To: design team
Subject: kick-off, sheet-turning vacuum lifter

Steel stockholders and laser shops ask us for a below-the-hook vacuum lifter that picks up a flat sheet, turns it over by power and sets it down. Today two people and a sling do this. We build to order, about 20 a year. Each customer has his own mix of sheets, so one operator must be able to reset the gripping area by hand, without tools. Price level is the middle of the market.

Needs:
- Sheets up to 250 kg, 2,000 x 1,000 to 3,000 x 1,500 mm, oily, bowed by up to 5 mm.
- Tilting by 180 degrees, stopping anywhere, a half turn within 30 s either way. The gripping face comes level at both ends as the lifter hangs.
- EN 13155. Holding force at least twice the rated load at every angle, with a friction of 0.3.
- After a power failure the sheet stays held for 5 minutes, with an alarm. No single slip of the hand or short in the control lead releases it. A burst drive line must not let it swing.
- Drive parts closed to fingers.
- The operator guides the lifter by hand, at least 400 mm from the edge of a centred sheet.
- It hangs on one crane hook under a 630 kg hoist. Own mass at most 280 kg. The hook's seat is at most 2.4 m above the sheet being picked up.
- Off the hook it stands by itself, on slopes to 10 degrees.
- Supply 400 V, three phases, 16 A five-pole connector, 1.65 kW.
- Indoors, 5 to 40 °C.

We have the usual means of a lifting-gear builder: welding, sheet work, machining, painting and assembly. Foundries, moulders, gear cutters, platers, galvanisers, plastics shops and the hydraulic, pneumatic and electrical trade are within reach.

**Design reasoning**

**What the brief asks of the structure**

The hook carries at most (280 + 250) kg x 9.81 = 5.2 kN. Tilting is hardest with the sheet upright. With the sheet 457 mm from the tilt axis, it needs 250 x 9.81 x 0.457 = 1,120 N m. The suction frame's own weight brings that to about 1,350 N m.

**1. A C that the sheet turns into**

A yoke with a trunnion at each end would have to span a 3,000 mm sheet. A C reaches in from the long edge and needs only half the width. The suction frame turns about the tip of the lower arm, and the sheet ends on top, inside the C. A 1,500 mm sheet sweeps a radius of √(750² + 457²) = 878 mm. The post's front is 1,055 mm from the axis, so 177 mm remain.

**2. Two tubes side by side**

One tube would leave the drive hanging outside. Two C frames of 120 x 60 x 3 mm S355 tube, 140 mm apart, take cylinder, rack and hoses between them. With the sheet upright the C pitches by about 15 degrees, and the foot of the post is then 1.21 m behind the hook. That gives 5.2 kN x 1.21 m = 6.3 kN m on 2 x 31,500 mm³, or 100 MPa, under a third of the yield.

**3. Balance on one hook**

The lug has eight holes at 55 mm pitch, so each lifter is balanced at its proof load, in coarse steps. The fourth hole, 220 mm behind the axis, is the starting point. There the C should hang 6 degrees tail down when empty and 3.5 degrees nose down with the sheet on top. These are estimates. The tilt therefore runs 7 degrees past pads down and 4 past pads up.

**4. Turning 191 degrees without a dead centre**

A cylinder on a crank loses its lever within a half turn. A 1,400 rpm motor at 2 rpm output needs 700:1 and a brake, and its gearbox would hang at the tip. A cylinder pulling a rack over a pinion keeps a constant 90 mm lever.

- Module 6, 30 teeth, 300 mm stroke: 300 / 90 rad = 191 degrees.
- The 50/30 cylinder pulls on 1,257 mm². At 160 bar and 88% efficiency it gives 1,590 N m, at the relief's 180 bar 1,790 N m, against 1,350 needed.
- Tooth force is 1,350 / 0.09 = 15 kN. Root stress is 15,000 / (30 x 6 x 0.36) = 231 MPa in hardened 42CrMo4. The full pull at the relief's 180 bar, 22.6 kN, makes 349 MPa; the yield is at least 500.
- The pump's 1.43 l/min gives 12 degrees a second up and 7.7 down.

Between the two level ends a centred sheet pulls on the rod, so it cannot buckle it. Counterbalance valves sit directly on the cylinder ports, so no hose carries the load. Sheet and frame make 15,000 / 1,257 = 119 bar, and the valves hold to 200.

**5. Keeping rack and shaft true on a welded frame**

The pull acts 24 mm above the pitch line and tries to tip the rack. Two bronze rollers in slotted bars and an acetal block above the pinion take this up. Six 0.3 mm shims over the block set the mesh.

The 50 mm shaft runs in two GE 50 spherical plain bearings, which accept skewed bosses, so the C needs no line boring. Each boss is bored in its own small fork before it goes on the arm. The shaft's squares drive both tilt arms through broached hubs. Its 16 mm bore carries the vacuum, so no hose wraps round the joint.

**6. Pads that suit each sheet**

Eight pads of 400 x 100 mm and two of 250 x 100 mm sit on three beams. At -60 kPa they hold 8 x 2,190 + 2 x 1,316 = 20.2 kN. With the sheet upright, 0.3 x 20.2 / 2.45 = 2.5 times the load. The worst angle is 17 degrees short of upright, where the sheet also pulls away from the pads: 20.2 / (2.45 x √(1 + 1/0.3²)) = 2.4. Four ball valves shut the large pads off in pairs. With one pair shut this falls to 1.8, so the full 250 kg needs all ten.

When the sheet is upright the cross beams stand upright too, and the weight runs along them. The pad sliders are therefore locked by 10 mm index pins, not by friction. The holes run from 125 to 562.5 mm from the middle. The outer beams slide along the level main beam, where a star knob is enough. They move from 250 to 737 mm.

The thin lip of each pad stands 8 mm above the tread and seals on a bowed sheet. Oil drains between the tread blocks. Nitrile rubber withstands it.

**7. Holding the sheet when something fails**

A square tube across the top arm's tip is the tank: 154 x 154 x 444 mm inside, 10.5 litres, behind a check valve. The impulse grip valve keeps its position without current, and a battery feeds the sounder. Release takes two buttons 160 mm apart. One switches the coil's plus and the other its return. The frame tilts only with the vacuum made, or empty while a separate button is held.

**8. Keeping fingers off the rack**

Covers lie above and below the rack, and a guard and hood surround the tip. The rack runs out into a fixed sleeve, then pushes a sprung cap 129 mm further. The guard's sides lie 2 mm inside the bearing cheeks and only leave out the boss. In line with the cheeks they would leave 28 mm open below them and 22 mm in front, beside the pinion's teeth. What is left is a 7 mm slit in front, 42 mm from the teeth; EN ISO 13857 asks for 20 mm. The covers begin only 40 mm behind the cylinder's front face, where the rod's fork comes in, so a plate welded to each closes the space between the arms to 3 mm round the cylinder.

**9. Lines and bought parts**

Bought: cylinder, power pack (0.75 kW), vane pump (0.37 kW), valves, filter, bearings, plungers, cabinet devices and pendant. Hoses and cables run down between the diagonals in two combs that lift off with two screws each. Vacuum goes from pump to tank, grip valve, rotary union, shaft, filter, manifolds and pads.

**Making, at 20 a year**

- Frames and beams: sawn tube and laser-cut plate, MAG welded. Only the rubber needs its own moulds.
- C frame: painted. Beams: hot-dip galvanised, since sliders rub on them.
- Shaft, pinion, rack: 42CrMo4, turned or sawn, then broached, hobbed or cut, with hardened teeth.
- Union, rack guide, combs: acetal.
- Pad plates and manifolds: aluminium, drilled in jigs.

**Assembly and service**

1. Weld and paint the C; leak test the tank.
2. Lift cylinder, rack, rollers and guide bars in from below as one set.
3. Fit the far bearing, hold the pinion in mesh, push the shaft through from the near side, fit the near bearing, set the shims.
4. Fit guard, hood and rack cap, then tilt arms, covers and union.
5. Bolt on the main beam; add pads and cross beams.
6. Mount pack, pump, cabinet and lines; fill, bleed and proof load.

For service, the shaft draws out once the guards, the union and its stay, the elbow at the far end, the tilt arms, the pinion's set screw and the near bearing's circlip are off.

**Check against the brief**

- 250 kg, 180 degrees: met; 1,590 N m rated against 1,350.
- Sheet sizes: met for the smallest. The pads cover 850 x 1,500 mm at the standard setting and up to 1,225 x 1,875 mm. The longest sheet still overhangs by (3,000 - 1,875) / 2 = 562 mm at each end; the buyer must say how thin it can be, and its sag and peel at the lips must be worked out.
- Reset by hand: met, by plungers, knobs and valves.
- Half turn: met, 15 s up and 23 s down. Stopping anywhere: met, the tilt valve centres without current and the counterbalance valves lock the cylinder.
- Level at both ends: to be tested. The legs asked for below lower the tail: 10 kg of them 0.9 m behind the hook, against about 265 kg hanging 0.9 m under it, make 10 / 265 rad = 2 degrees, and 6 + 2 is more than the 7 that the tilt can take up. The shackle's place on the lug must move back to suit. The steps are also too coarse: one of 55 mm turns the empty C by 55 / 900 rad = 3.5 degrees, and the tilt has only 11 - 9.5 = 1.5 to spare. That allows steps of 55 x 1.5 / 3.5 = 24 mm, less than a hole's own 26, so a seat that can be set finely along the lug must replace the row of holes.
- Twice the load: met, 2.4 at the worst angle with all ten pads open.
- Bow of 5 mm: 8 mm of lip travel; to be tested on oily sheet.
- Five minutes without power: to be tested.
- Slip or short in the lead: met, release needs two buttons, one on each side of the coil. Burst oil hose: met, 119 bar against the 200 that the valves on the cylinder hold.
- Closed drive: missed. The pinion and the rod's fork are closed, but the cap spring's hooks have little fatigue reserve, about 1.25 by estimate; to be tested. If one breaks, the cap can slide off and bare the rack, or stay out where the rising main beam hits it. A catch must hold it on the sleeve, and a second spring must be able to draw it back alone. Where both can go is to be worked out: with the rack out the cap keeps only 12 mm in the sleeve, and the rack's tip has room for one spring.
- Operator distance: met, over 500 mm from handle to sheet.
- Own mass: to be tested. Added up from the drawn parts with oil and hoses, the C makes about 180 kg and the suction frame 85, so 265 kg, which is the specified mass. That puts 515 kg on the 630 kg hoist with the rated sheet, and leaves 15 kg for the second vacuum circuit, the legs and the rack cap's catch and spring still to be added; what they weigh beyond that must be saved on the frames. The first unit is weighed with oil and hoses.
- Hook height: met, 456 + 1,675 mm = 2.13 m.
- Standing on a slope: missed. It stands on about 12 degrees by estimate, but only on its pads with the outer ones in their last holes; to be tested. Set down with pads up it must stay on the hook. Legs that slide in sleeves beside the post must make it stand that way too, and with the pads in any holes; their spread is to be worked out for 10 degrees, and they add mass.
- Supply: connector met, power not shown; 0.75 / 0.75 + 0.37 / 0.7 + 0.08 = 1.6 kW is close to 1.65, and both efficiencies are assumed. The motors' data sheets must settle them.
- 5 to 40 °C: to be tested, with the oil cold.
- EN 13155: to be tested as a whole. Price: not costed; it must be before release.

A further question and a hazard remain. The lifter pitches about 15 degrees with the sheet upright, because one fixed hook cannot follow the load. The buyer has still to be asked whether he can work with that; if not, the shackle's seat must travel with the load, along a lug that reaches further forward. There is also one vacuum circuit, so a burst hose after the tank would lose the grip; nobody may stand under the sheet. The pads must therefore be split evenly into two circuits, each gripping at two opposite corners and with its own tank, check valve, grip valve, vacuum switch, passage through the shaft and filter; one alone then still holds 2.4 / 2 = 1.2 times the load, at the cost of some mass. The model that follows has neither this nor the other changes asked for in the check above, and it cannot be released without all of them.

design.py (build123d, millimetres) builds the pieces and their assembly, and ends with product, the parts list, where each made piece names the folder of its shop programs. Part 1 of 5:

FILE: design.py
"""Vacuum manipulator for sheets to 250 kg, ten pads, hydraulic tilting by 180 degrees.

A twin C frame hangs from the crane. A cylinder between its lower arms pulls a rack over a pinion and
swings the suction frame round the tip. Sizes on the C are measured from the tilt axis: x to the tip, z up.
On the suction frame x runs along the cross beams and z from the tilt axis to the sheet.
"""
import math

from build123d import *


PIVOT_H = 116  # tilt axis over the lowest point
TILT = 24
SIDES = (-1, 1)  # near, far

# Threads: major diameter, pitch, tap drill. G is the ISO 228 pipe thread.
M3, M4, M5, M6 = (3, 0.5, 2.5), (4, 0.7, 3.3), (5, 0.8, 4.2), (6, 1, 5)
M8, M10, M12 = (8, 1.25, 6.8), (10, 1.5, 8.5), (12, 1.75, 10.2)
M16_FINE, M22_FINE = (16, 1.5, 14.5), (22, 1.5, 20.5)
G14, G38, G12 = (13.16, 1.337, 11.8), (16.66, 1.337, 15.25), (20.96, 1.814, 19)
CLEAR = {3: 3.4, 4: 4.5, 5: 5.5, 6: 6.6, 8: 9, 10: 11, 12: 13.5}
RIVET_HOLE, RIVET_HEAD, SMALL_RIVET_HEAD = {5: 7, 6: 9}, 1, 0.6  # blind rivet nuts carry the threads in thin walls
BOLT_WASHER = (24, 13, 2.5)  # ISO 7089 M12
EDGE_BREAK = 0.3  # on cut edges that a hand meets, by the chamfer mill, a countersink or the tumbler

# Twin C frame
TUBE_D, TUBE_W, TUBE_R = 120, 60, 6
TUBE_T = 3  # wall
TWIN_Y = 100  # middle of each C
GAP_Y, FACE_Y = TWIN_Y - TUBE_W / 2, TWIN_Y + TUBE_W / 2
POST_X, LOWER_Z, KNEE_Z, TOP_Z = -1115, 125, 543, 1320  # centre lines
SLOPE = 50
NOSE_X, HEAD_X = 62, 58  # ends of the lower and the top arm
BACK_X = POST_X - TUBE_D / 2
LOWER_TOP, LOWER_UNDER = LOWER_Z + TUBE_D / 2, LOWER_Z - TUBE_D / 2
DIAGONAL_L = (TOP_Z - KNEE_Z) / math.sin(math.radians(SLOPE))
SHOULDER_X = POST_X + DIAGONAL_L * math.cos(math.radians(SLOPE))
KNEE_MITRE, SHOULDER_MITRE = (90 - SLOPE) / 2, SLOPE / 2
KNEE_OUT_Z = KNEE_Z + TUBE_D / 2 * math.tan(math.radians(KNEE_MITRE))
CORNER_T, CORNER_INSET, CORNER_R = 3, 5, 25  # plates over the mitres
HEEL_LEGS, KNEE_LEGS, SHOULDER_LEGS = (185, 195), (150, 147), (160, 141)
CAP_T = 3
FOOT = (60, 70, 15)

# Suspension
LUG_T, LUG_X, LUG_TOP, LUG_CHAMFER = 15, (-440, 44), 1483, (26, 36)
LUG_UNDER = 1345
LUG_HOLE, LUG_HOLE_Z, LUG_FIRST, LUG_PITCH, LUG_HOLES = 26, 1445, -385, 55, 8  # for a 22 mm shackle pin
HOOK_X = LUG_FIRST + 3 * LUG_PITCH
RIB_T, RIB_X, RIB_Z = 6, (-420, -210, 20), (1240, 1374)
TIE_T, TIE_W = 3, 210
TIE_L, TIE_X = RIB_X[2] - RIB_X[1] - 20, (RIB_X[1] + RIB_X[2]) / 2
CLIP_PITCH, CLIP_Y, CLIP_REACH = 150, 50, 18
SHACKLE_BAR, SHACKLE_PIN, SHACKLE_EYE, SHACKLE_R, SHACKLE_LEG = 19, 22, 46, 25, 78
SHACKLE_PIN_EYE, MOUSING_D = (9, 17), 1.6  # a wire through the pin's eye and round the bow keeps the pin from unscrewing
SHACKLE_Z = LUG_HOLE_Z + (LUG_HOLE - SHACKLE_PIN) / 2
LINK_BAR, LINK_R, LINK_STRAIGHT = 16, 57, 36
LINK_SEAT_Z = SHACKLE_Z + SHACKLE_LEG + SHACKLE_R - (SHACKLE_BAR + LINK_BAR) / 2

# Vacuum tank, 10 litres, and pump
HEAD_PLATE = (280, 136, 6)
TANK_A, TANK_L, TANK_R, TANK_Z = 160, 444, 8, 1315
TANK_T = 3
TANK_X = HEAD_X + HEAD_PLATE[2] + TANK_A / 2
TANK_END_T, TANK_PORT = 4, (-46, 13)
SOCKET_D, SOCKET_L = 32, 16
SOCKET_Y = TANK_L / 2 + TANK_END_T + SOCKET_L
PUMP_X, PUMP_D, PUMP_FRONT, PUMP_BACK = 320, 138, -170, 150
PUMP_FEET_Y, PUMP_FEET_Z = (-80, 5), 58
PUMP_PAD = (30, 140, 8)
BUFFER_D, BUFFER_H, PUMP_FOOT_T = 20, 15, 4
PUMP_FOOT_X = TANK_X + TANK_A / 2 + PUMP_PAD[2] + BUFFER_H
PUMP_INLET = (86, 60, -50)
PUMP_GLAND = (0, 5, 84)

# Hydraulic pack, on the back of the diagonal
PACK_ALONG, PACK_OFF = 760, 160  # from the knee, and off the tubes
PACK_BLOCK, PACK_BOLTS = (70, 130, 146), 82
PACK_TANK_D, PACK_TANK_END, PACK_MOTOR_D, PACK_MOTOR_END = 156, -320, 156, 335
PACK_PORT, PACK_GAUGE = (5, 45, 125), (8, -30, 156)
PACK_SPIGOT, MOTOR_SEAT = (128, 10), -3
MOTOR_PCD, MOTOR_SPIGOT = 100, (80, 3)  # IEC 80 B14 flange
GEAR_PUMP_L, GEAR_PUMP_SCREWS, TANK_COLLAR = 72, (26, -14), 134
GEAR_PUMP_PILOT, COUPLING_D, PILOT_PLAY = (32, 7), 30, 0.03  # group 1 power pack flange
SPOOL_FACE, SPOOL_SEAT, SPOOL_SCREWS = 24, 74, (20.25, (110, 141))  # ISO 4401 size 03
BRACKET_T, BRACKET_R, BRACKET_L, BRACKET_W = 4, 5, 70, 180
BRACKET_H = PACK_OFF - PACK_BLOCK[2] / 2

# Tilt bearing
CHEEK_T, CHEEK_BACK, CHEEK_R = 5, -135, 58
BRIDGE = (118, 2 * (GAP_Y - CHEEK_T), 12)
BRIDGE_X, BRIDGE_Z = NOSE_X - BRIDGE[0] / 2, LOWER_TOP + RIVET_HEAD - BRIDGE[2]  # the rack cover rests on it
CHEEK_TOP = 200
BOSS_D, BOSS_L, BOSS_BORE = 90, 80, 68  # the keyed shaft passes the bore
BEARING_D, BEARING_W, BEARING_INNER_W, BEARING_BALL = 75, 28, 35, 66  # ISO 12240-1 GE 50 in an H7 seat: it takes up the skew of the welded bosses
BORE_GROOVE, BORE_CLIP_T = (78, 2.65), 2.5  # DIN 472
SHAFT_D, SHAFT_FIT, SHAFT_BORE = 50, 49.98, 16  # g6, so the shaft slides out of both bearings
WASHER_D, WASHER_T, END_PLAY = 88, 3, 0.5
ARM_Y = TWIN_Y + BOSS_L / 2 + WASHER_T + END_PLAY  # inner face of a tilt arm
SQUARE, SQUARE_FIT, SQUARE_D = 36, 35.94, 48
KEY_W, KEY_H, KEY_L, KEY_SUNK, KEY_HUB = 14, 9, 100, 5.5, 3.8  # DIN 6885
HUB_D, HUB_T, HUB_PILOT, HUB_PILOT_FIT, HUB_PCD = 150, 12, 70, 69.95, 131
ARM_T, ARM_R, ARM_HALF, ARM_L = 12, 78, 102, 243
SHAFT_END = ARM_Y + ARM_T + HUB_T
SPIGOT_D, SPIGOT_L = 30, 42
UNION_D, UNION_L, UNION_Y = 112, 68, SHAFT_END + 2
UNION_BORE, UNION_DEEP, UNION_PORT_AT, UNION_PORT_ANGLE, UNION_SCREW_AT = 30.2, 60, 52, 140, 24
ORING_CORD, ORING_GROOVE, ORING_AT = 3, (35, 4), (12, 26)

# Rack and pinion: 300 mm of stroke make 191 degrees. The C hangs 6 degrees tail down when empty and 3.5 nose down with the
# rated sheet on top, so the frame turns 7 degrees past pads down and 4 past pads up, and comes level at both ends.
MODULE, TEETH, BACKLASH, PRESSURE_ANGLE = 6, 30, 0.3, 20
PITCH_R = MODULE * TEETH / 2
PINION_W, PINION_HUB, PINION_L, PINION_HOLES, PINION_SCREW_AT = 36, 80, 118, (25, 6, 61), 40
RACK_W, RACK_H, RACK_TAIL, RACK_L, RACK_GAPS = 30, 60, 25, 508, (-16, 4)
ROD_Z = PITCH_R - MODULE + RACK_H / 2
PER_DEGREE = PITCH_R * math.pi / 180
STROKE, OVERTRAVEL = 300, 4
CYLINDER_X, CYLINDER_CLOSED = -1020, 529
CYLINDER_BORE, CYLINDER_ROD, CYLINDER_TUBE, CYLINDER_PORTS, CYLINDER_PORT_H = 50, 30, 60, (63, 399), 40
FORK_D, FORK_W, FORK_SLOT, FORK_NECK = 50, 60, 31, 37
PIN_D, PIN_FIT = 25, 24.95
HOME_X = CYLINDER_X + CYLINDER_CLOSED  # crosshead with the rod in
CROSSHEAD_X = HOME_X + (TILT + OVERTRAVEL) * PER_DEGREE
GUIDE_T, GUIDE_H, GUIDE_X, GUIDE_SCREWS_X, GUIDE_SCREWS_Z = 15, 64, (-577, -160), (-562, -205), 23
SCREW_SLEEVE = (12, 2.5, TUBE_W - TUBE_T)  # carries a guide screw's head to the arm's inner wall
ROLLER_D, ROLLER_W, ROLLER_BORE, ROLLER_FIT, SLOT_W, SLOT_SPARE = 29.9, 14, 16, 15.95, 30, 2
CROSSHEAD_HALF = GAP_Y - GUIDE_T
RACK_GUIDE, RACK_GUIDE_X, RACK_GUIDE_LIP, RACK_PLAY, RACK_GUIDE_SCREWS = (80, 60), -10, 14, 0.15, 25
SHIM_T, SHIMS = 0.3, 6  # from none to twice as many set the mesh on the welded bridge, and take up the guide's wear
RACK_GUIDE_Z = ROD_Z + RACK_H / 2 + RACK_PLAY
RACK_GUIDE_H = BRIDGE_Z - SHIMS * SHIM_T - RACK_GUIDE_Z
ANCHOR_T, ANCHOR_H, ANCHOR_REACH, ANCHOR_BOLTS, ANCHOR_LUG_H = 20, 88, 60, 20, 70
EARTH_AT = (-45, 10)
CIRCLIP_GROOVE, CIRCLIP_AT = (23.9, 1.3), FORK_W / 2 + 0.3  # DIN 471

# Guards. The rack runs out into a fixed sleeve and then carries a sprung cap with it, so its teeth are never bare
GUARD_T, GUARD_R, GUARD_X, GUARD_UNDER, GUARD_W, GUARD_STEP = 3, 3, (-108, 120), -PIVOT_H, 120, 15  # it goes up that far behind its place, clear of the pinion, and then forward
UNDER_SEAT, GUARD_TOP = LOWER_UNDER - RIVET_HEAD, 66  # on the rivet nuts under the arms; top of the front wall
SEAT, SEAT_X, SEAT_SCREWS = (40, 240, 8), -104, 11  # leads the weight from the guard's back wall into both arms when the lifter is set down
SEAT_Z, GUARD_SCREWS = UNDER_SEAT - SEAT[2], [SEAT_X + k * SEAT_SCREWS for k in SIDES]
RACK_SLEEVE, RACK_CAP, CAP_END_T = (80, 50, 4, 8), (70, 40, 2, 4), 3  # tubes: high, wide, wall, corner
CAP_X, RAKE = (47, 188), 20  # their raked ends stay 25 mm, a finger's room, from the swinging frame
SPRING_D, SPRING_WIRE, SPRING_COILS, SPRING_FREE = 18, 1.4, 76, 138  # draws the cap back; long and soft, so that its hooks last
SPRING_TENSION = 3.5  # newtons, wound into its closed coils
SPRING_Z, SPRING_HOLE, SPRING_PIN_X, SPRING_PIN, HOOK_WEB = 7, (20, 160), 360, (4, 28, 0.8), 3  # in the rack's tip and the cap's end
HOOD_Z, HOOD_W, HOOD_LIP = ROD_Z - RACK_SLEEVE[0] / 2 - GUARD_T, 224, 28  # closes the nose and holds the guard's front
HOOD_H, HOOD_NOTCH = LOWER_TOP + RIVET_HEAD - HOOD_Z, 9
HOOD_SCREWS_Z, HOOD_LIP_SCREWS = [LOWER_Z + k * 32 for k in SIDES], (40, -19)  # in the arm caps; y, and z from the hood's underside
HOOD_X = (NOSE_X + CAP_T + RIVET_HEAD, GUARD_X[1] + RIVET_HEAD + GUARD_T)
COVER_T, COVER_X, COVER_W, COVER_SCREWS = 1.5, (-580, -140), 236, (-550, -170)
COVER_TONGUE = (-45, 126)  # its end over the bridge and its width
COVER_END_X, COVER_END_GAP = -570, 3  # a plate on each cover closes the space between the arms round the cylinder
STAY_T, STAY_W, STAY_SCREWS, STAY_HOLE = 6, 26, (-162, -140), 12  # only keeps the union from turning
BELLY_X, BELLY_SCREWS = (COVER_X[0], SEAT_X - SEAT[0] / 2 - 2), (COVER_SCREWS[0], *STAY_SCREWS)
STAY_Z = UNDER_SEAT - COVER_T - STAY_T
UNION_FLAT, UNION_PIN = STAY_Z - 3.5, (10, 16, 13)  # the union floats on an ISO 7379 screw: shoulder, its length, thread

# Suction frame
ARM_FOOT, FOOT_BOLTS = (220, 80, 12), (85, 26)
FOOT_Y = ARM_Y + ARM_T / 2
BEAM_PLATE_T = 10
MAIN_A, MAIN_L, MAIN_R, MAIN_STOP = 80, 1666, 6, 805
MAIN_T = 3
MAIN_Z = ARM_L + ARM_FOOT[2] + BEAM_PLATE_T + MAIN_A / 2
SLEEVE_A, SLEEVE_T, SLEEVE_L, SLEEVE_R = 90, 4, 120, 8
CROSS_Y, CROSS_Z = 550, 392
CROSS_W, CROSS_H, CROSS_L, CROSS_R = 40, 60, 1270, 5
CROSS_T = 2.5
CENTRE_L = 700
INDEX_D = 11.5  # the 10 mm pin drops in freely although the slider sags 0.5 mm either way
INDEX_FIRST, INDEX_PITCH, INDEX_COUNT, STOP_INSET = 125, 62.5, 8, 20
CENTRE_COUNT = 3
SADDLE_T, SADDLE_HALF, SADDLE_UNDER, SADDLE_TOP = 10, (52, 32), 26, 108
SLIDER_W, SLIDER_H, SLIDER_T, SLIDER_L, SLIDER_R = 50, 70, 4, 90, 8
SLIDE_STRIP = (SLIDER_L, 25, 0.5)  # in the slider's roof and floor: they halve its play and spare the zinc
FLANGE_T, FLANGE_L, PAD_SCREWS = 5, 108, (24, 42)
PLUNGER_BOSS_D, PLUNGER_THREAD, PLUNGER_PIN, PLUNGER_TRAVEL, PLUNGER_KNOB = 26, 26, 10, 8, (31, 29)
PLUNGER_SEAT = CROSS_W / 2 + 0.5 + PLUNGER_THREAD
PAD_W, LARGE_PAD, SMALL_PAD = 100, 400, 250
PAD_T, PAD_RIM, PAD_BAND, PAD_FLOOR = 12, 16, (3, 8), 2.5
PAD_TREAD_H, PAD_LIP, LIP_TIP = 6, 14, 1.5  # the thin flared lip folds 8 mm before the sheet lands on the tread, and so seals on a bowed plate
PAD_PORT = {LARGE_PAD: 120, SMALL_PAD: 78}
TREAD_BLOCK, TREAD_PITCH = (20, 14), (36, 20)  # oil drains off between the blocks
PAD_BACK = SLIDER_H / 2 + FLANGE_T  # over the cross beam's middle
SHEET_Z = CROSS_Z + PAD_BACK + PAD_T + PAD_LIP - 1.5
SHEET, SHEET_NEAR = (1200, 2000, 2), -800  # it covers every lip by 50 mm and more
INNER_X, OUTER_X, CENTRE_X = INDEX_FIRST, INDEX_FIRST + 4 * INDEX_PITCH, INDEX_FIRST + 2 * INDEX_PITCH
STATIONS = [(x, side * CROSS_Y) for side in SIDES for x in (-OUTER_X, -INNER_X, INNER_X, OUTER_X)] + [(-CENTRE_X, 0), (CENTRE_X, 0)]
KNOB_STUD, CLAMP_DISC, CLAMP_DISC_HOLE = 20, (31.5, 4), 32  # the disc keeps the stud from denting the beam
STOP_SPACER = (14, 2.5, MAIN_A - 2 * MAIN_T - 0.2)  # carries a stop bolt's pull across the beam
PLUG_HEAD, PLUG_DEEP, MAIN_PLUG_HEAD = 3, 12, 5
TAB_T, TAB_SCREWS = 5, ((78, 212), (62, 190))
MANIFOLD, MANIFOLD_AT, MANIFOLD_SCREWS = (40, 46, 30), (122, 169), (13, 15)
MANIFOLD_Y = ARM_Y + ARM_T + TAB_T + MANIFOLD[2] / 2
BALL_VALVE_L, BALL_VALVE_MALE = 42, 9
FILTER_D, FILTER_L, FILTER_AT, FILTER_Y = 100, 110, (228, 212), 70
FILTER_ARM_T, FILTER_PORTS, FILTER_SCREWS = 5, 24, 34

# Handle, cabinet and valves on the C
HANDLE_D, HANDLE_T, HANDLE_R, HANDLE_X, HANDLE_Y, HANDLE_Z = 25, 2, 55, -1425, 290, (115, 730)
HANDLE_GAP = 0.5  # root gap of its butt weld
POCKET_A, POCKET_T, POCKET_L, POCKET_Y, POCKET_LEAN, POCKET_FLOOR = 70, 2, 212, -190, 8, 4
POCKET_WINDOW = (196, 40, 10)  # the buttons stand free in it: long, wide, corner
PENDANT = (56, 58, 275)
CABINET, CABINET_Z, LID_H = (300, 380, 105), 502, 38
CABINET_PLATE_T, GUSSET_T = 4, 5
CABINET_WALL, CABINET_BOSS, CABINET_POSTS = 3, 7, (137, 177)
CABINET_SCREWS = [(x, y) for x in (-55, 55) for y in (-94, 162)]
GLANDS = [(x, y) for y in (-128, -160) for x in (45, 15, -15, -45)]
SOUNDER_AT, OUTLET_AT = (10, 42), (-141, 46)
PANEL_T, PANEL_X, PANEL_Y = 5, 125, (-105, 172)
PANEL_TOP = CABINET_BOSS + PANEL_T
RAIL_H, LONG_RAIL, SHORT_RAIL = 7.5, (0, 105, 240), (-68, -64, 112)  # EN 60715 top-hat rail: x, y, length
BREAKERS_X, CONTACTORS_X, MONITOR_X = (-83, -36), (11, 58), 94
TRANSFORMER_AT, SWITCH_AT, BATTERY_AT = (-78, 12), (24, -72), (93, -72)
BOARD, BOARD_AT, BOARD_INSET, STANDOFF_H, BOARD_PLUG_H = (146, 94, 2), (48, 2), 5, 10, 10
BOARD_HOLES = [(a * (BOARD[0] / 2 - BOARD_INSET), b * (BOARD[1] / 2 - BOARD_INSET)) for a in SIDES for b in SIDES]
BOARD_PLUGS = {"transformer": (-54, 39), "contactors": (-29, 39), "green lamp": (-1, 39), "red lamp": (21, 39), "sounder": (46, 39), "tilt valve": (-53, -39), "grip valve": (-29, -39), "pendant": (8, -39), "vacuum switch": (39, -39), "battery": (55, -39)}
LAMPS_AT, GAUGES_AT, ISOLATOR_AT = ((-45, 145), (45, 145)), ((-45, 70), (45, 70)), (-60, -75)
MOUNT_PAD, MOUNT_SCREWS = (76, 40, 8), 27
VALVE_AT, VALVE_OUT, VALVE_PORTS = (-445, 140), 28, ((-22, -34), (22, -17))
INLET_ALONG = 766  # on the far diagonal
HOSE_BAR, HOSE_BARS_AT, HOSE_BAR_SUNK, COMB, COMB_SCREWS = (30, 2 * GAP_Y, 6), (230, 520), 36, (139, 24, 20), 47
LANES = {"near oil": (-60, 13), "pump": (-36, 9), "tank gauge": (-26, 6), "pack motor": (-16.5, 9), "vacuum": (1, 20), "tilt valve": (18, 7), "supply": (33, 10), "far oil": (60, 13)}  # y, diameter
LANE_PLAY = 0.4
CLAMP_X, CLAMP, CLAMP_SCREWS = -895, (30, 46, 44), 16


def hole(at, along, d, depth):
    """A drilled hole, depth to its shoulder."""
    return {"at": tuple(at), "along": tuple(along), "d": d, "depth": depth}


def tapped(at, along, thread, deep, drilled=None):
    """A tapped hole; without a drilled depth it goes through a wall that is deep thick."""
    major, pitch, core = thread
    through = deep + 2 * pitch
    return {**hole(at, along, core, drilled or through + 2 * pitch), "tap": major, "pitch": pitch, "tap_depth": deep if drilled else through}


def aim(at, z, x=None):
    return Location(Plane(origin=at, z_dir=z, x_dir=x))


def polar(r, angle, at=(0, 0)):
    return (at[0] + r * math.cos(math.radians(angle)), at[1] + r * math.sin(math.radians(angle)))


X, Y, Z = (1, 0, 0), (0, 1, 0), (0, 0, 1)
NX, NY, NZ = (-1, 0, 0), (0, -1, 0), (0, 0, -1)
STANDING = (Align.CENTER, Align.CENTER, Align.MIN)
CUT = Mode.SUBTRACT


def rod(at, along, d, length, mode=Mode.ADD):
    with Locations(aim(at, along)):
        Cylinder(d / 2, length, align=STANDING, mode=mode)


def block(xs, ys, zs, mode=Mode.ADD):
    with Locations((sum(xs) / 2, sum(ys) / 2, sum(zs) / 2)):
        Box(xs[1] - xs[0], ys[1] - ys[0], zs[1] - zs[0], mode=mode)


def hexagon(at, along, across, length, mode=Mode.ADD):
    with BuildSketch(Plane(origin=at, z_dir=along)) as section:
        RegularPolygon(across / 2, 6, major_radius=False)
    extrude(section.sketch, amount=length, dir=along, mode=mode)


def turned(profile, mode=Mode.ADD):
    """Revolves (diameter, z) points about Z."""
    with BuildSketch(Plane.XZ) as section:
        Polygon(*[(d / 2, z) for d, z in profile], align=None)
    revolve(section.sketch, axis=Axis.Z, mode=mode)


def drill(holes):
    for h in holes:
        with Locations(aim(h["at"], h["along"])):
            Cylinder(h["d"] / 2, h["depth"], align=STANDING, mode=CUT)
            with Locations((0, 0, h["depth"])):
                Cone(h["d"] / 2, 0, 0.3 * h["d"], align=STANDING, mode=CUT)
            if "tap" in h:
                Cylinder(h["tap"] / 2, h["tap_depth"], align=STANDING, mode=CUT)
            if "countersink" in h:
                Cone(h["countersink"] / 2, 0, h["countersink"] / 2, align=STANDING, mode=CUT)


def box_tube(w, h, wall, r, start, end, mitres=(0, 0), holes=()):
    """Cold-formed tube along X, w along Y."""
    with BuildPart() as tube:
        with BuildSketch(Plane.YZ.offset(start - w)):
            RectangleRounded(w, h, r)
            RectangleRounded(w - 2 * wall, h - 2 * wall, r - wall, mode=CUT)
        extrude(amount=end - start + 2 * w)
        split(bisect_by=Plane((start, 0, 0), z_dir=(*polar(1, -mitres[0]), 0)), keep=Keep.TOP)
        split(bisect_by=Plane((end, 0, 0), z_dir=(*polar(1, -mitres[1]), 0)), keep=Keep.BOTTOM)
        drill(holes)
    return tube.part


def round_tube(d, wall, length):
    with BuildPart() as tube:
        rod((0, 0, 0), Z, d, length)
        Hole(d / 2 - wall)
    return tube.part


def flat_bar(size, corner=3, holes=(), cut=()):
    """A rectangular plate on z = 0; holes are drilled, cut (x, y, d) come from the laser."""
    with BuildPart() as plate:
        with BuildSketch():
            RectangleRounded(size[0], size[1], corner) if corner else Rectangle(size[0], size[1])
            for x, y, d in cut:
                with Locations((x, y)):
                    Circle(d / 2, mode=CUT)
        extrude(amount=size[2])
        drill(holes)
    return plate.part


def through(points, thread, thick, top=None):
    """Tapped holes down through a plate."""
    return [tapped((x, y, thick if top is None else top), NZ, thread, thick) for x, y in points]


# ---------------------------------------------------------------- C frame
GUIDE_SCREWS = [(x, ROD_Z + k * GUIDE_SCREWS_Z) for x in GUIDE_SCREWS_X for k in SIDES]


def lower_arm_holes(out):
    """out is the side, along z, that faces away from the twin."""
    return [
        *[hole((x - POST_X, z - LOWER_Z, out * TUBE_W / 2), (0, 0, -out), SCREW_SLEEVE[0] + 0.2, TUBE_T + 2) for x, z in GUIDE_SCREWS],
        *[hole((x - POST_X, z - LOWER_Z, -out * TUBE_W / 2), (0, 0, out), CLEAR[6], TUBE_T + 2) for x, z in GUIDE_SCREWS],
        *[hole((x - POST_X, TUBE_D / 2, 0), NY, RIVET_HOLE[5], TUBE_T + 2) for x in COVER_SCREWS],
        *[hole((CLAMP_X - POST_X, TUBE_D / 2, k * CLAMP_SCREWS), NY, RIVET_HOLE[5], TUBE_T + 2) for k in SIDES],
        *[hole((x - POST_X, -TUBE_D / 2, 0), Y, RIVET_HOLE[5], TUBE_T + 2) for x in (*BELLY_SCREWS, *GUARD_SCREWS)]]


ARM_TUBE = (TUBE_D, TUBE_W, TUBE_T, TUBE_R)
NEAR_ARM = (*ARM_TUBE, 0, NOSE_X - POST_X, (45, 0), lower_arm_holes(1))
FAR_ARM = (*NEAR_ARM[:-1], lower_arm_holes(-1))
POST = (*ARM_TUBE, 0, KNEE_Z - LOWER_Z, (-45, KNEE_MITRE))
DIAGONAL = (*ARM_TUBE, 0, DIAGONAL_L, (-KNEE_MITRE, SHOULDER_MITRE))
TOP_ARM = (*ARM_TUBE, 0, HEAD_X - SHOULDER_X, (-SHOULDER_MITRE, 0))


def make_near_lower_arm():
    return box_tube(*NEAR_ARM)


def make_far_lower_arm():
    return box_tube(*FAR_ARM)


def make_post():
    return box_tube(*POST)


def make_diagonal():
    return box_tube(*DIAGONAL)


def make_top_arm():
    return box_tube(*TOP_ARM)


def corner_plate(first, second, legs):
    """A plate over a mitre whose tubes leave at the angles first and second."""
    half, opening = TUBE_D / 2 - CORNER_INSET, (second - first) % 360
    inner = polar(half / math.sin(math.radians(opening / 2)), first + opening / 2)
    a, b = polar(legs[0], first), polar(legs[1], second)
    with BuildPart() as plate:
        with BuildSketch() as outline:
            Polygon((-inner[0], -inner[1]), polar(half, first - 90, a), polar(half, first + 90, a), inner, polar(half, second - 90, b), polar(half, second + 90, b), align=None)
            fillet(outline.vertices().sort_by_distance((*inner, 0))[0], CORNER_R)
        extrude(amount=CORNER_T / 2, both=True)
    return plate.part


def make_heel_plate():
    return corner_plate(0, 90, HEEL_LEGS)


def make_knee_plate():
    return corner_plate(-90, SLOPE, KNEE_LEGS)


def make_shoulder_plate():
    return corner_plate(180 + SLOPE, 360, SHOULDER_LEGS)


def make_pivot_cheek():
    low, front = LOWER_UNDER + CORNER_INSET, NOSE_X - CORNER_INSET
    with BuildPart() as cheek:
        with BuildSketch():
            with BuildLine():
                Polyline((CHEEK_R, 0), (front, low), (front, CHEEK_TOP), (CHEEK_BACK + 40, CHEEK_TOP), (CHEEK_BACK, LOWER_TOP - CORNER_INSET), (CHEEK_BACK, low), (-CHEEK_R - 10, low), (-CHEEK_R, 0))
                ThreePointArc((-CHEEK_R, 0), (0, -CHEEK_R), (CHEEK_R, 0))
            make_face()
            Circle(BOSS_D / 2 + 0.2, mode=CUT)
        extrude(amount=CHEEK_T / 2, both=True)
    return cheek.part


def boss_bore(stock=0):
    """The bore from the outer end in, as (diameter, z)."""
    top, seat, shoulder = BOSS_L / 2, BEARING_D - stock, -BEARING_W / 2
    return [(BEARING_D + 2, top), (seat, top - 1 - stock / 2), (seat, shoulder), (BOSS_BORE, shoulder), (BOSS_BORE, -top)]


BORE_GROOVE_AT = (BEARING_W / 2, BEARING_W / 2 + BORE_GROOVE[1])


def make_bearing_boss():
    top, (a, b) = BOSS_L / 2, BORE_GROOVE_AT
    with BuildPart() as boss:
        turned([*boss_bore(), (BOSS_D, -top), (BOSS_D, top)])
        turned([(0, a), (BORE_GROOVE[0], a), (BORE_GROOVE[0], b), (0, b)], CUT)
    return boss.part


CAP_HOLES = [hole((0, z - LOWER_Z, CAP_T), NZ, RIVET_HOLE[5], CAP_T + 1) for z in HOOD_SCREWS_Z]


def make_arm_cap():
    return flat_bar((TUBE_W - TUBE_T, TUBE_D - TUBE_T, CAP_T), TUBE_R - TUBE_T / 2, CAP_HOLES)


def make_foot():
    return flat_bar(FOOT)


BRIDGE_HOLES = [hole((RACK_GUIDE_X - BRIDGE_X + k * RACK_GUIDE_SCREWS, 0, BRIDGE[2]), NZ, CLEAR[8], BRIDGE[2] + 1) for k in SIDES]


def make_bridge():
    return flat_bar(BRIDGE, 0, BRIDGE_HOLES)


ANCHOR_PLATE_HOLES = [*[hole((0, k * ANCHOR_BOLTS, ANCHOR_T), NZ, CLEAR[12], ANCHOR_T + 1) for k in SIDES], *through([EARTH_AT], M6, ANCHOR_T)]


def make_anchor_plate():
    return flat_bar((2 * GAP_Y, ANCHOR_H, ANCHOR_T), 0, ANCHOR_PLATE_HOLES)


def make_lug_strip():
    (left, right), (run, rise) = LUG_X, LUG_CHAMFER
    with BuildPart() as lug:
        with BuildSketch() as outline:
            Polygon((left, LUG_UNDER), (right, LUG_UNDER), (right, LUG_TOP - run), (right - run, LUG_TOP), (left + run, LUG_TOP), (left, LUG_TOP - rise), align=None)
            fillet(outline.vertices(), 6)
        extrude(amount=LUG_T / 2, both=True)
        with Locations(*[(LUG_FIRST + k * LUG_PITCH, LUG_HOLE_Z) for k in range(LUG_HOLES)]):
            Hole(LUG_HOLE / 2)
    return lug.part


def make_lug_rib():
    (low, high), ear = RIB_Z, TOP_Z - TUBE_D / 2 + TUBE_R
    with BuildPart() as rib:
        with BuildSketch():
            Polygon((-GAP_Y + 16, low), (GAP_Y - 16, low), (GAP_Y, ear), (GAP_Y, high), (-GAP_Y, high), (-GAP_Y, ear), align=None)
            with Locations((0, LUG_UNDER)):
                Rectangle(LUG_T + 0.2, high, align=(Align.CENTER, Align.MIN), mode=CUT)
        extrude(amount=RIB_T / 2, both=True)
    return rib.part


CLIP_SCREWS = [(k * CLIP_PITCH / 2, CLIP_Y) for k in SIDES]


def make_tie_plate():
    return flat_bar((TIE_L, TIE_W, TIE_T), 6, cut=[(x, y, CLEAR[6]) for x, y in CLIP_SCREWS])


def make_head_plate():
    return flat_bar(HEAD_PLATE, 6)


TANK_TUBE = (TANK_A, TANK_A, TANK_T, TANK_R, -TANK_L / 2, TANK_L / 2)


def make_tank_tube():
    return box_tube(*TANK_TUBE)


def make_tank_end():
    return flat_bar((TANK_A - TANK_T, TANK_A - TANK_T, TANK_END_T), TANK_R - TANK_T / 2, cut=[(*TANK_PORT, G12[0] + 1)])


SOCKET_HOLES = through([(0, 0)], G12, SOCKET_L)


def make_tank_socket():
    with BuildPart() as socket:
        turned([(0, 0), (SOCKET_D, 0), (SOCKET_D, SOCKET_L - 1), (SOCKET_D - 2, SOCKET_L), (0, SOCKET_L)])
        drill(SOCKET_HOLES)
    return socket.part


PUMP_PAD_HOLES = through([(0, k * PUMP_FEET_Z) for k in SIDES], M6, PUMP_PAD[2])


def make_pump_pad():
    return flat_bar(PUMP_PAD, holes=PUMP_PAD_HOLES)


MOUNT_PAD_HOLES = through([(k * MOUNT_SCREWS, 0) for k in SIDES], M6, MOUNT_PAD[2])


def make_mount_pad():
    return flat_bar(MOUNT_PAD, holes=MOUNT_PAD_HOLES)


HOSE_BAR_HOLES = through([(0, k * COMB_SCREWS) for k in SIDES], M5, HOSE_BAR[2])


def make_hose_bar():
    return flat_bar(HOSE_BAR, 0, HOSE_BAR_HOLES)


COMB_HOLES = [hole((k * COMB_SCREWS, COMB[1] / 2, 0), NY, CLEAR[5], COMB[1] + 1) for k in SIDES]


def make_hose_comb():
    """Lifts off with two screws; the hose bar closes its slots."""
    with BuildPart() as comb:
        with BuildSketch():
            RectangleRounded(COMB[0], COMB[1], 1)
            for y, d in LANES.values():
                with Locations((y, -COMB[1] / 2)):
                    SlotOverall(2 * (d + LANE_PLAY), d + LANE_PLAY, rotation=90, mode=CUT)
        extrude(amount=COMB[2] / 2, both=True)
        drill(COMB_HOLES)
    return comb.part


def make_cabinet_plate():
    with BuildPart() as plate:
        with BuildSketch():
            RectangleRounded(CABINET[0], CABINET[1] - 4, 6)
            with Locations((0, -CABINET[1] / 2)):
                RectangleRounded(2 * GAP_Y - 12, 164, 10, mode=CUT)  # for the glands
            with Locations((0, 34)):
                RectangleRounded(2 * GAP_Y - 12, 216, 20, mode=CUT)  # lightening
        extrude(amount=CABINET_PLATE_T)
        with Locations(*CABINET_SCREWS):
            Hole(CLEAR[6] / 2)
    return plate.part


def make_gusset():
    high = CABINET_Z + CABINET[1] / 2 - 8 - KNEE_OUT_Z
    run = 1 / math.tan(math.radians(SLOPE))
    with BuildPart() as gusset:
        with BuildSketch():
            Polygon((0, 14), (14 * run, 14), (high * run, high), (0, high), align=None)
        extrude(amount=GUSSET_T / 2, both=True)
    return gusset.part


def bent_strip(points, thick, radius, width):
    """A strip along Y through the corners (x, z) of its middle line."""
    with BuildSketch(Plane.XZ) as section:
        with BuildLine():
            FilletPolyline(*points, radius=radius + thick / 2)
        trace(line_width=thick)
    extrude(section.sketch, amount=width / 2, both=True)


def make_pack_bracket():
    half, web = (BRACKET_W - BRACKET_T) / 2, BRACKET_H - BRACKET_T / 2
    with BuildPart() as bracket:
        bent_strip([(-half, 0), (-half, web), (half, web), (half, 0)], BRACKET_T, BRACKET_R, BRACKET_L)
        with Locations(*[(k * PACK_BOLTS / 2, 0, BRACKET_H) for k in SIDES]):
            Hole(CLEAR[10] / 2, BRACKET_T)
    return bracket.part


HANDLE_H = HANDLE_Z[1] - HANDLE_Z[0]
VENT_D, VENT_AT = 3, 120


def make_handle_loop():
    with BuildPart() as loop:
        with BuildLine() as path:
            FilletPolyline((0, 0), (HANDLE_Y, 0), (HANDLE_Y, HANDLE_H), (-HANDLE_Y, HANDLE_H), (-HANDLE_Y, 0), (-HANDLE_GAP, 0), radius=HANDLE_R)
        with BuildSketch(Plane.YZ):
            Circle(HANDLE_D / 2)
            Circle(HANDLE_D / 2 - HANDLE_T, mode=CUT)
        sweep(path=path.line)
    return loop.part


LOWER_STAY_L = BACK_X - HANDLE_X
UPPER_STAY_L = LOWER_STAY_L + (HANDLE_Z[1] - KNEE_OUT_Z) / math.tan(math.radians(SLOPE))
STAY_START = 5
STAY_HOLES = [hole((VENT_AT, -HANDLE_D / 2, 0), Y, VENT_D, HANDLE_T + 2)]  # vent


def handle_stay(length, mitre):
    """A tube from the handle's centre line, coped to it."""
    with BuildPart() as stay:
        rod((STAY_START, 0, 0), X, HANDLE_D, length + HANDLE_D)
        rod((0, 0, 0), X, HANDLE_D - 2 * HANDLE_T, length + 2 * HANDLE_D, CUT)
        split(bisect_by=Plane((length, 0, 0), z_dir=(*polar(1, -mitre), 0)), keep=Keep.BOTTOM)
        rod((0, 0, -HANDLE_D), Z, HANDLE_D + 0.2, 2 * HANDLE_D, CUT)
        drill(STAY_HOLES)
    return stay.part


def make_upper_stay():
    return handle_stay(UPPER_STAY_L, 90 - SLOPE)


def make_lower_stay():
    return handle_stay(LOWER_STAY_L, 0)


POCKET = (POCKET_A, POCKET_A, POCKET_T, 2 * POCKET_T, 0, POCKET_L)


def make_pendant_pocket():
    tube = box_tube(*POCKET)
    with BuildPart() as pocket:
        add(tube)
        with BuildSketch(Plane.XY.offset(POCKET_A / 2)):
            with Locations((POCKET_L / 2, 0)):
                RectangleRounded(*POCKET_WINDOW)
        extrude(amount=-POCKET_T, mode=CUT)
    return pocket.part


def make_pocket_floor():
    return flat_bar((POCKET_A - POCKET_T, POCKET_A - POCKET_T, POCKET_FLOOR), cut=[(20, 0, 8)])  # drain


# ---------------------------------------------------------------- tilt drive
SHAFT_HOLES = [tapped((0, 0, -SHAFT_END), Z, G12, 14, 21)]
SHAFT_PROFILE = [(SPIGOT_D - 3, SHAFT_END + SPIGOT_L), (SPIGOT_D, SHAFT_END + SPIGOT_L - 4), (SPIGOT_D, SHAFT_END), (SQUARE_D - 2, SHAFT_END), (SQUARE_D, SHAFT_END - 1), (SQUARE_D, ARM_Y), (SHAFT_FIT, ARM_Y - 2.5)]


def make_tilt_shaft():
    """Hollow: the vacuum enters at the spigot and leaves by the G1/2 port in the far end."""
    far = [(d, -z) for d, z in reversed(SHAFT_PROFILE[3:])]
    tip = SHAFT_END + SPIGOT_L
    with BuildPart() as shaft:
        turned([(SHAFT_BORE, tip - 2), (SHAFT_BORE + 4, tip), *SHAFT_PROFILE, *far, (SHAFT_BORE, -SHAFT_END)])
        for z in (ARM_Y, -SHAFT_END):
            with BuildSketch(Plane.XY.offset(z)):
                Rectangle(2 * SHAFT_D, 2 * SHAFT_D)
                Rectangle(SQUARE_FIT, SQUARE_FIT, mode=CUT)
            extrude(amount=SHAFT_END - ARM_Y, mode=CUT)
        with BuildSketch(Plane.YZ.offset(SHAFT_D / 2 - KEY_SUNK)):
            SlotOverall(KEY_L, KEY_W, rotation=90)
        extrude(amount=KEY_H, mode=CUT)
        drill(SHAFT_HOLES)
    return shaft.part


PINION_LIGHTENING = [hole((*polar(PINION_HOLES[2], 30 + k * 360 / PINION_HOLES[1]), PINION_W / 2), NZ, PINION_HOLES[0], PINION_W + 1) for k in range(PINION_HOLES[1])]
PINION_SCREW_HOLE = tapped((-PINION_HUB / 2, 0, PINION_SCREW_AT), X, M8, (PINION_HUB - SHAFT_D) / 2)
PINION_TIP = 2 * (PITCH_R + MODULE)


def make_pinion():
    angle = math.radians(PRESSURE_ANGLE)
    base, root = PITCH_R * math.cos(angle), PITCH_R - 1.25 * MODULE
    roll = lambda r: math.tan(a := math.acos(base / r)) - a
    half = lambda r: math.degrees((math.pi * MODULE / 2 - BACKLASH) / 2 / PITCH_R + roll(PITCH_R) - roll(r))
    radii = [base + 0.2 + (PINION_TIP / 2 - base - 0.2) * k / 4 for k in range(5)]
    with BuildSketch() as tooth:
        with BuildLine():
            rising = Spline(*[polar(r, -half(r)) for r in radii])
            falling = Spline(*[polar(r, half(r)) for r in reversed(radii)])
            RadiusArc(rising @ 1, falling @ 0, -radii[-1])
            for k in SIDES:  # root fillets
                ThreePointArc(*[polar(r, k * (half(radii[0]) + turn)) for r, turn in ((radii[0], 0), (root + 0.8, 0.44), (root, 1.4))])
            Polyline(polar(root, half(radii[0]) + 1.4), (root - 2, 0), polar(root, -half(radii[0]) - 1.4))
        make_face()
    with BuildPart() as pinion:
        with BuildSketch():
            Circle(root)
            with PolarLocations(0, TEETH):
                add(tooth.sketch)
        extrude(amount=PINION_W / 2, both=True)
        end = PINION_L / 2
        turned([(0, -end), (PINION_HUB - 2, -end), (PINION_HUB, 1 - end), (PINION_HUB, end - 1), (PINION_HUB - 2, end), (0, end)])
        turned([(0, -end), (SHAFT_D + 2, -end), (SHAFT_D, 1 - end), (SHAFT_D, end - 1), (SHAFT_D + 2, end), (0, end)], CUT)
        block((0, SHAFT_D / 2 + KEY_HUB), (-KEY_W / 2, KEY_W / 2), (-end, end), CUT)
        with PolarLocations(PINION_HOLES[2], PINION_HOLES[1], 30):
            Hole(PINION_HOLES[0] / 2)
        drill([PINION_SCREW_HOLE])
    return pinion.part


RACK_PITCH = math.pi * MODULE
RACK_GAPS_X = [-CROSSHEAD_X + (k + 0.5) * RACK_PITCH for k in range(*RACK_GAPS)]
RACK_BLANK = RACK_L + 7  # sawn square, and drilled before the tip is raked
RACK_HOLES = [
    {**hole((0, RACK_W / 2, 0), NY, PIN_D - 0.25, RACK_W + 4), "ream": PIN_D},
    hole((SPRING_PIN_X, RACK_W / 2, SPRING_Z), NY, SPRING_PIN[0], RACK_W + 1), hole((RACK_BLANK, 0, SPRING_Z), NX, *SPRING_HOLE)]
RAKE_RUN = math.tan(math.radians(RAKE))


def make_rack():
    top, line, lean = RACK_H / 2, MODULE - RACK_H / 2, math.tan(math.radians(PRESSURE_ANGLE))
    half = (RACK_PITCH / 2 + BACKLASH) / 2
    wide, narrow = half + MODULE * lean, half - 1.25 * MODULE * lean
    with BuildSketch() as gap:
        Polygon((-wide, -MODULE), (wide, -MODULE), (narrow, 1.25 * MODULE), (-narrow, 1.25 * MODULE), align=None)
        fillet(gap.vertices().group_by(Axis.Y)[-1], 0.1 * MODULE)
    with BuildPart() as rack:
        with BuildSketch(Plane.XZ):
            Polygon((-RACK_TAIL, top), (-RACK_TAIL, -top), (RACK_L + top * RAKE_RUN, -top), (RACK_L - top * RAKE_RUN, top), align=None)
            with Locations(*[(x, line) for x in RACK_GAPS_X]):
                add(gap.sketch, mode=CUT)
            Circle(PIN_D / 2, mode=CUT)
        extrude(amount=RACK_W / 2, both=True)
        drill(RACK_HOLES[1:])
    return rack.part


def make_thrust_washer():
    with BuildPart() as washer:
        rod((0, 0, 0), Z, WASHER_D, WASHER_T)
        Hole((SHAFT_D + 0.3) / 2)
    return washer.part


HUB_SCREWS = [polar(HUB_PCD / 2, 90 * k) for k in range(4)]
HUB_HOLES = [hole((x, y, HUB_T), NZ, CLEAR[10], HUB_T + 1) for x, y in HUB_SCREWS]


def make_hub():
    with BuildPart() as hub:
        turned([(0, -ARM_T), (HUB_PILOT_FIT - 2, -ARM_T), (HUB_PILOT_FIT, 1 - ARM_T), (HUB_PILOT_FIT, 0), (HUB_D, 0), (HUB_D, HUB_T - 1), (HUB_D - 2, HUB_T), (0, HUB_T)])
        Box(SQUARE, SQUARE, 2 * (ARM_T + HUB_T), mode=CUT)
        drill(HUB_HOLES)
    return hub.part


TILT_ARM_HOLES = [*through(HUB_SCREWS, M10, ARM_T, ARM_T / 2), *through(TAB_SCREWS, M8, ARM_T, ARM_T / 2)]


def make_tilt_arm():
    lean = math.degrees(math.acos(ARM_R / math.hypot(ARM_HALF, ARM_L)) - math.atan2(ARM_L, ARM_HALF))
    right, left = polar(ARM_R, -lean), polar(ARM_R, 180 + lean)
    with BuildPart() as arm:
        with BuildSketch():
            with BuildLine():
                Polyline(right, (ARM_HALF, ARM_L), (-ARM_HALF, ARM_L), left)
                ThreePointArc(left, (0, -ARM_R), right)
            make_face()
        extrude(amount=ARM_T / 2, both=True)
        Hole(HUB_PILOT / 2)
        drill(TILT_ARM_HOLES)
    return arm.part


FOOT_SCREWS = [(a * FOOT_BOLTS[0], b * FOOT_BOLTS[1]) for a in SIDES for b in SIDES]
ARM_FOOT_HOLES = through(FOOT_SCREWS, M12, ARM_FOOT[2])


def make_arm_foot():
    return flat_bar(ARM_FOOT, 6, ARM_FOOT_HOLES)


GUIDE_HOLES = through([(x, z - ROD_Z) for x, z in GUIDE_SCREWS], M6, GUIDE_T, GUIDE_T / 2)
SLOT_X = (HOME_X - SLOT_SPARE, HOME_X + STROKE + SLOT_SPARE)


def make_guide_bar():
    """Takes the side load off the rod. The slot is longer than the stroke, so the stall force stays in the cylinder."""
    with BuildPart() as bar:
        with BuildSketch():
            with Locations((sum(GUIDE_X) / 2, 0)):
                RectangleRounded(GUIDE_X[1] - GUIDE_X[0], GUIDE_H, 4)
            with Locations((sum(SLOT_X) / 2, 0)):
                SlotCenterToCenter(SLOT_X[1] - SLOT_X[0], SLOT_W, mode=CUT)
        extrude(amount=GUIDE_T / 2, both=True)
        drill(GUIDE_HOLES)
    return bar.part


def make_screw_sleeve():
    return round_tube(*SCREW_SLEEVE)


def make_roller():
    with BuildPart() as roller:
        turned([(ROLLER_BORE, 0), (ROLLER_D - 1, 0), (ROLLER_D, 0.5), (ROLLER_D, ROLLER_W - 0.5), (ROLLER_D - 1, ROLLER_W), (ROLLER_BORE, ROLLER_W)])
    return roller.part


CROSSHEAD_END = CROSSHEAD_HALF + ROLLER_W + 0.5
CROSSHEAD_PROFILE = [(ROLLER_FIT - 2, CROSSHEAD_END), (ROLLER_FIT, CROSSHEAD_END - 1), (ROLLER_FIT, CROSSHEAD_HALF + 0.5), (PIN_FIT - 2, CROSSHEAD_HALF + 0.5), (PIN_FIT, CROSSHEAD_HALF - 0.5)]


def make_crosshead_pin():
    with BuildPart() as pin:
        turned([(0, CROSSHEAD_END), *CROSSHEAD_PROFILE, *[(d, -z) for d, z in reversed(CROSSHEAD_PROFILE)], (0, -CROSSHEAD_END)])
    return pin.part


ANCHOR_PIN_END = CIRCLIP_AT + 6


def make_anchor_pin():
    groove, wide = CIRCLIP_GROOVE
    with BuildPart() as pin:
        rod((0, 0, -ANCHOR_PIN_END), Z, PIN_FIT, 2 * ANCHOR_PIN_END)
        chamfer(pin.edges().filter_by(GeomType.CIRCLE), 1)
        for z in (CIRCLIP_AT, -CIRCLIP_AT - wide):
            turned([(groove, z), (PIN_D + 1, z), (PIN_D + 1, z + wide), (groove, z + wide)], CUT)
    return pin.part


ANCHOR_LUG_HOLES = [tapped((-ANCHOR_REACH, 0, k * ANCHOR_BOLTS), X, M12, 24, 30) for k in SIDES]


def make_anchor_lug():
    with BuildPart() as lug:
        block((-ANCHOR_REACH, RACK_TAIL), (-RACK_W / 2, RACK_W / 2), (-ANCHOR_LUG_H / 2, ANCHOR_LUG_H / 2))
        rod((0, -RACK_W, 0), Y, PIN_D, 2 * RACK_W, CUT)
        drill(ANCHOR_LUG_HOLES)
    return lug.part


RACK_GUIDE_HOLES = [tapped((k * RACK_GUIDE_SCREWS, 0, RACK_GUIDE_H), NZ, M8, 20, 24) for k in SIDES]


def make_rack_guide():
    (long, wide), slot = RACK_GUIDE, RACK_W / 2 + RACK_PLAY
    with BuildPart() as guide:
        block((-long / 2, long / 2), (-wide / 2, wide / 2), (-RACK_GUIDE_LIP, RACK_GUIDE_H))
        block((-long, long), (-slot, slot), (-RACK_GUIDE_LIP, 0), CUT)
        drill(RACK_GUIDE_HOLES)
    return guide.part


def make_guide_shim():
    return flat_bar((*RACK_GUIDE, SHIM_T), cut=[(k * RACK_GUIDE_SCREWS, 0, CLEAR[8]) for k in SIDES])


GUARD_HOLES = [hole((GUARD_X[1], k * HOOD_LIP_SCREWS[0], HOOD_Z + HOOD_LIP_SCREWS[1]), NX, RIVET_HOLE[5], GUARD_T + 1) for k in SIDES]


def make_guard_wrap():
    (left, right), m = GUARD_X, GUARD_T / 2
    with BuildPart() as wrap:
        bent_strip([(left + m, SEAT_Z), (left + m, GUARD_UNDER + m), (right - m, GUARD_UNDER + m), (right - m, GUARD_TOP)], GUARD_T, GUARD_R, GUARD_W)
        drill(GUARD_HOLES)
    return wrap.part


SEAT_HOLES = [hole((x - SEAT_X, k * TWIN_Y, SEAT[2]), NZ, CLEAR[5], SEAT[2] + 1) for x in GUARD_SCREWS for k in SIDES]


def make_guard_seat():
    return flat_bar(SEAT, 5, SEAT_HOLES)


HOOD_HALF, HOOD_CORNER = (HOOD_X[1] - HOOD_X[0]) / 2, 6
HOOD_WINDOW = (RACK_SLEEVE[1] + 0.4, GUARD_T + RACK_SLEEVE[0] + 0.2)  # the sleeve is welded into it: wide, top


def hood_plan(back, front):
    """The hood from above: wide enough to screw to both arms at the back, and as wide as the guard in front."""
    taper = HOOD_HALF - 4 * GUARD_T
    half = [(back, HOOD_W / 2), (-taper, HOOD_W / 2), (taper, GUARD_W / 2), (front, GUARD_W / 2)]
    with BuildSketch() as plan:
        Polygon(*[(x, -y) for x, y in half], *reversed(half), align=None)
    return plan.sketch

def make_guard_hood():
    m, (wide, top) = GUARD_T / 2, HOOD_WINDOW
    with BuildPart() as hood:
        bent_strip([(m - HOOD_HALF, HOOD_H), (m - HOOD_HALF, m), (HOOD_HALF - m, m), (HOOD_HALF - m, -HOOD_LIP)], GUARD_T, GUARD_R, HOOD_W + 2)
        extrude(hood_plan(-HOOD_HALF - 1, HOOD_HALF + 1), amount=2 * HOOD_H, both=True, mode=Mode.INTERSECT)
        ends = hood.edges().filter_by(Axis.X).group_by(Axis.Z)
        fillet(ends[0] + ends[-1], HOOD_CORNER)
        block((-HOOD_HALF, HOOD_NOTCH - HOOD_HALF), (-wide / 2, wide / 2), (0, top), CUT)
        for k in SIDES:
            rod((HOOD_HALF, k * HOOD_LIP_SCREWS[0], HOOD_LIP_SCREWS[1]), NX, CLEAR[5], GUARD_T, CUT)
            for z in HOOD_SCREWS_Z:
                rod((-HOOD_HALF, k * TWIN_Y, z - HOOD_Z), X, CLEAR[5], GUARD_T, CUT)
    return hood.part


SLEEVE_TUBE, CAP_TUBE = (*RACK_SLEEVE, HOOD_X[0], CAP_X[1], (0, -RAKE)), (*RACK_CAP, *CAP_X, (-RAKE, -RAKE))
SPRING_X = (CROSSHEAD_X + SPRING_PIN_X + (SPRING_PIN[0] + SPRING_WIRE) / 2, CAP_X[1] - (SPRING_Z + HOOK_WEB / 2) * RAKE_RUN - SPRING_WIRE / 2)


def make_rack_sleeve():
    return box_tube(*SLEEVE_TUBE)


def make_rack_cap():
    return box_tube(*CAP_TUBE)


def make_cap_end():
    """Lands on the sleeve's end; the spring's hook goes round the web across its hole."""
    slant = math.cos(math.radians(RAKE))
    with BuildPart() as end:
        with BuildSketch():
            RectangleRounded(RACK_SLEEVE[1], round(RACK_SLEEVE[0] / slant), RACK_SLEEVE[3])
            with Locations((0, SPRING_Z / slant)):
                Circle(SPRING_HOLE[0] / 2, mode=CUT)
                Rectangle(SPRING_HOLE[0], HOOK_WEB)
        extrude(amount=CAP_END_T)
    return end.part


def make_cap_spring():
    return round_tube(SPRING_D, SPRING_WIRE, SPRING_X[1] - SPRING_X[0])


def make_guard_side():
    """Lies inside the bearing cheeks; its opening lets the boss past as the guard goes up and forward."""
    (left, right), low, top = GUARD_X, GUARD_UNDER, GUARD_TOP
    back, r = SEAT_X + SEAT[0] / 2, BOSS_D / 2 + 4
    with BuildPart() as side:
        with BuildSketch() as outline:
            Polygon((left, SEAT_Z), (left, low), (right, low), (right, top), (r + GUARD_STEP, top), (r + GUARD_STEP, -r), (-r, -r), (-r, top), (back, top), (back, SEAT_Z), align=None)
            fillet(outline.vertices().group_by(Axis.Y)[1], r)
            for end in (0, -1):
                fillet(outline.vertices().group_by(Axis.X)[end], GUARD_R + GUARD_T)
        extrude(amount=GUARD_T / 2, both=True)
    return side.part


def make_rack_cover():
    (back, front), (end, narrow) = COVER_X, COVER_TONGUE
    half = [(back, COVER_W / 2), (front, COVER_W / 2), (front, narrow / 2), (end, narrow / 2)]
    with BuildPart() as cover:
        with BuildSketch() as outline:
            Polygon(*[(x, -y) for x, y in half], *reversed(half), align=None)
            fillet(outline.vertices(), 5)
        extrude(amount=COVER_T)
        with Locations(*[(x, k * TWIN_Y) for x in COVER_SCREWS for k in SIDES]):
            Hole(CLEAR[5] / 2)
    return cover.part


def make_belly_cover():
    middle = sum(BELLY_X) / 2
    return flat_bar((BELLY_X[1] - BELLY_X[0], COVER_W, COVER_T), 5, cut=[(x - middle, k * TWIN_Y, CLEAR[5]) for x in BELLY_SCREWS for k in SIDES])


def cover_end(high):
    """From a cover to the cylinder's axis, stepped to pass between the guide bars."""
    wide, narrow, step = GAP_Y - 1, CROSSHEAD_HALF - 1, GUIDE_H / 2 + 1
    with BuildPart() as end:
        with BuildSketch():
            Polygon((-wide, high), (-wide, step), (-narrow, step), (-narrow, 0.5), (narrow, 0.5), (narrow, step), (wide, step), (wide, high), align=None)
            Circle(CYLINDER_TUBE / 2 + COVER_END_GAP, mode=CUT)
        extrude(amount=COVER_T)
    return end.part


def make_rack_cover_end():
    return cover_end(LOWER_TOP + RIVET_HEAD - ROD_Z)


def make_belly_cover_end():
    return cover_end(ROD_Z - UNDER_SEAT)


UNION_PORT = (*polar(UNION_D / 2, UNION_PORT_ANGLE), UNION_PORT_AT)
UNION_PORT_WAY = (*polar(1, UNION_PORT_ANGLE), 0)
UNION_PORT_HOLES = [tapped(UNION_PORT, [-v for v in UNION_PORT_WAY], G38, 12, 46)]
UNION_SCREW_HOLE = tapped((0, UNION_FLAT, UNION_SCREW_AT), NY, M8, 20, 25)


def make_union_body():
    """Only the turning spigot centres it; its screw stands loose in the stay."""
    groove, wide = ORING_GROOVE
    with BuildPart() as union:
        turned([(UNION_BORE + 2, 0), (UNION_D, 0), (UNION_D, UNION_L - 3), (UNION_D - 6, UNION_L), (0, UNION_L), (0, UNION_DEEP), (UNION_BORE, UNION_DEEP), (UNION_BORE, 1)])
        for z in ORING_AT:
            turned([(0, z - wide / 2), (groove, z - wide / 2), (groove, z + wide / 2), (0, z + wide / 2)], CUT)
        block((-UNION_D, UNION_D), (UNION_FLAT, UNION_D), (0, UNION_L), CUT)
        drill([*UNION_PORT_HOLES, UNION_SCREW_HOLE])
    return union.part


UNION_STAY_HOLES = [*[hole((x, -TWIN_Y, STAY_T), NZ, CLEAR[5], STAY_T + 1) for x in STAY_SCREWS], hole((0, -UNION_Y - UNION_SCREW_AT, STAY_T), NZ, STAY_HOLE, STAY_T + 1)]


def make_union_stay():
    out, (left, right) = -UNION_Y - UNION_SCREW_AT, (STAY_SCREWS[0] - 12, STAY_SCREWS[1] + 12)
    with BuildPart() as stay:
        with BuildSketch() as outline:
            Polygon((left, 14 - TWIN_Y), (left, out - STAY_W / 2), (STAY_W / 2, out - STAY_W / 2), (STAY_W / 2, out + STAY_W / 2), (right, out + STAY_W / 2), (right, 14 - TWIN_Y), align=None)
            fillet(outline.vertices(), 8)
        extrude(amount=STAY_T)
        drill(UNION_STAY_HOLES)
    return stay.part


# ---------------------------------------------------------------- suction frame
MAIN_BEAM = (MAIN_A, MAIN_A, MAIN_T, MAIN_R, -MAIN_L / 2, MAIN_L / 2, (0, 0), [hole((k * MAIN_STOP, MAIN_A / 2, 0), NY, CLEAR[8], MAIN_A + 1) for k in SIDES])
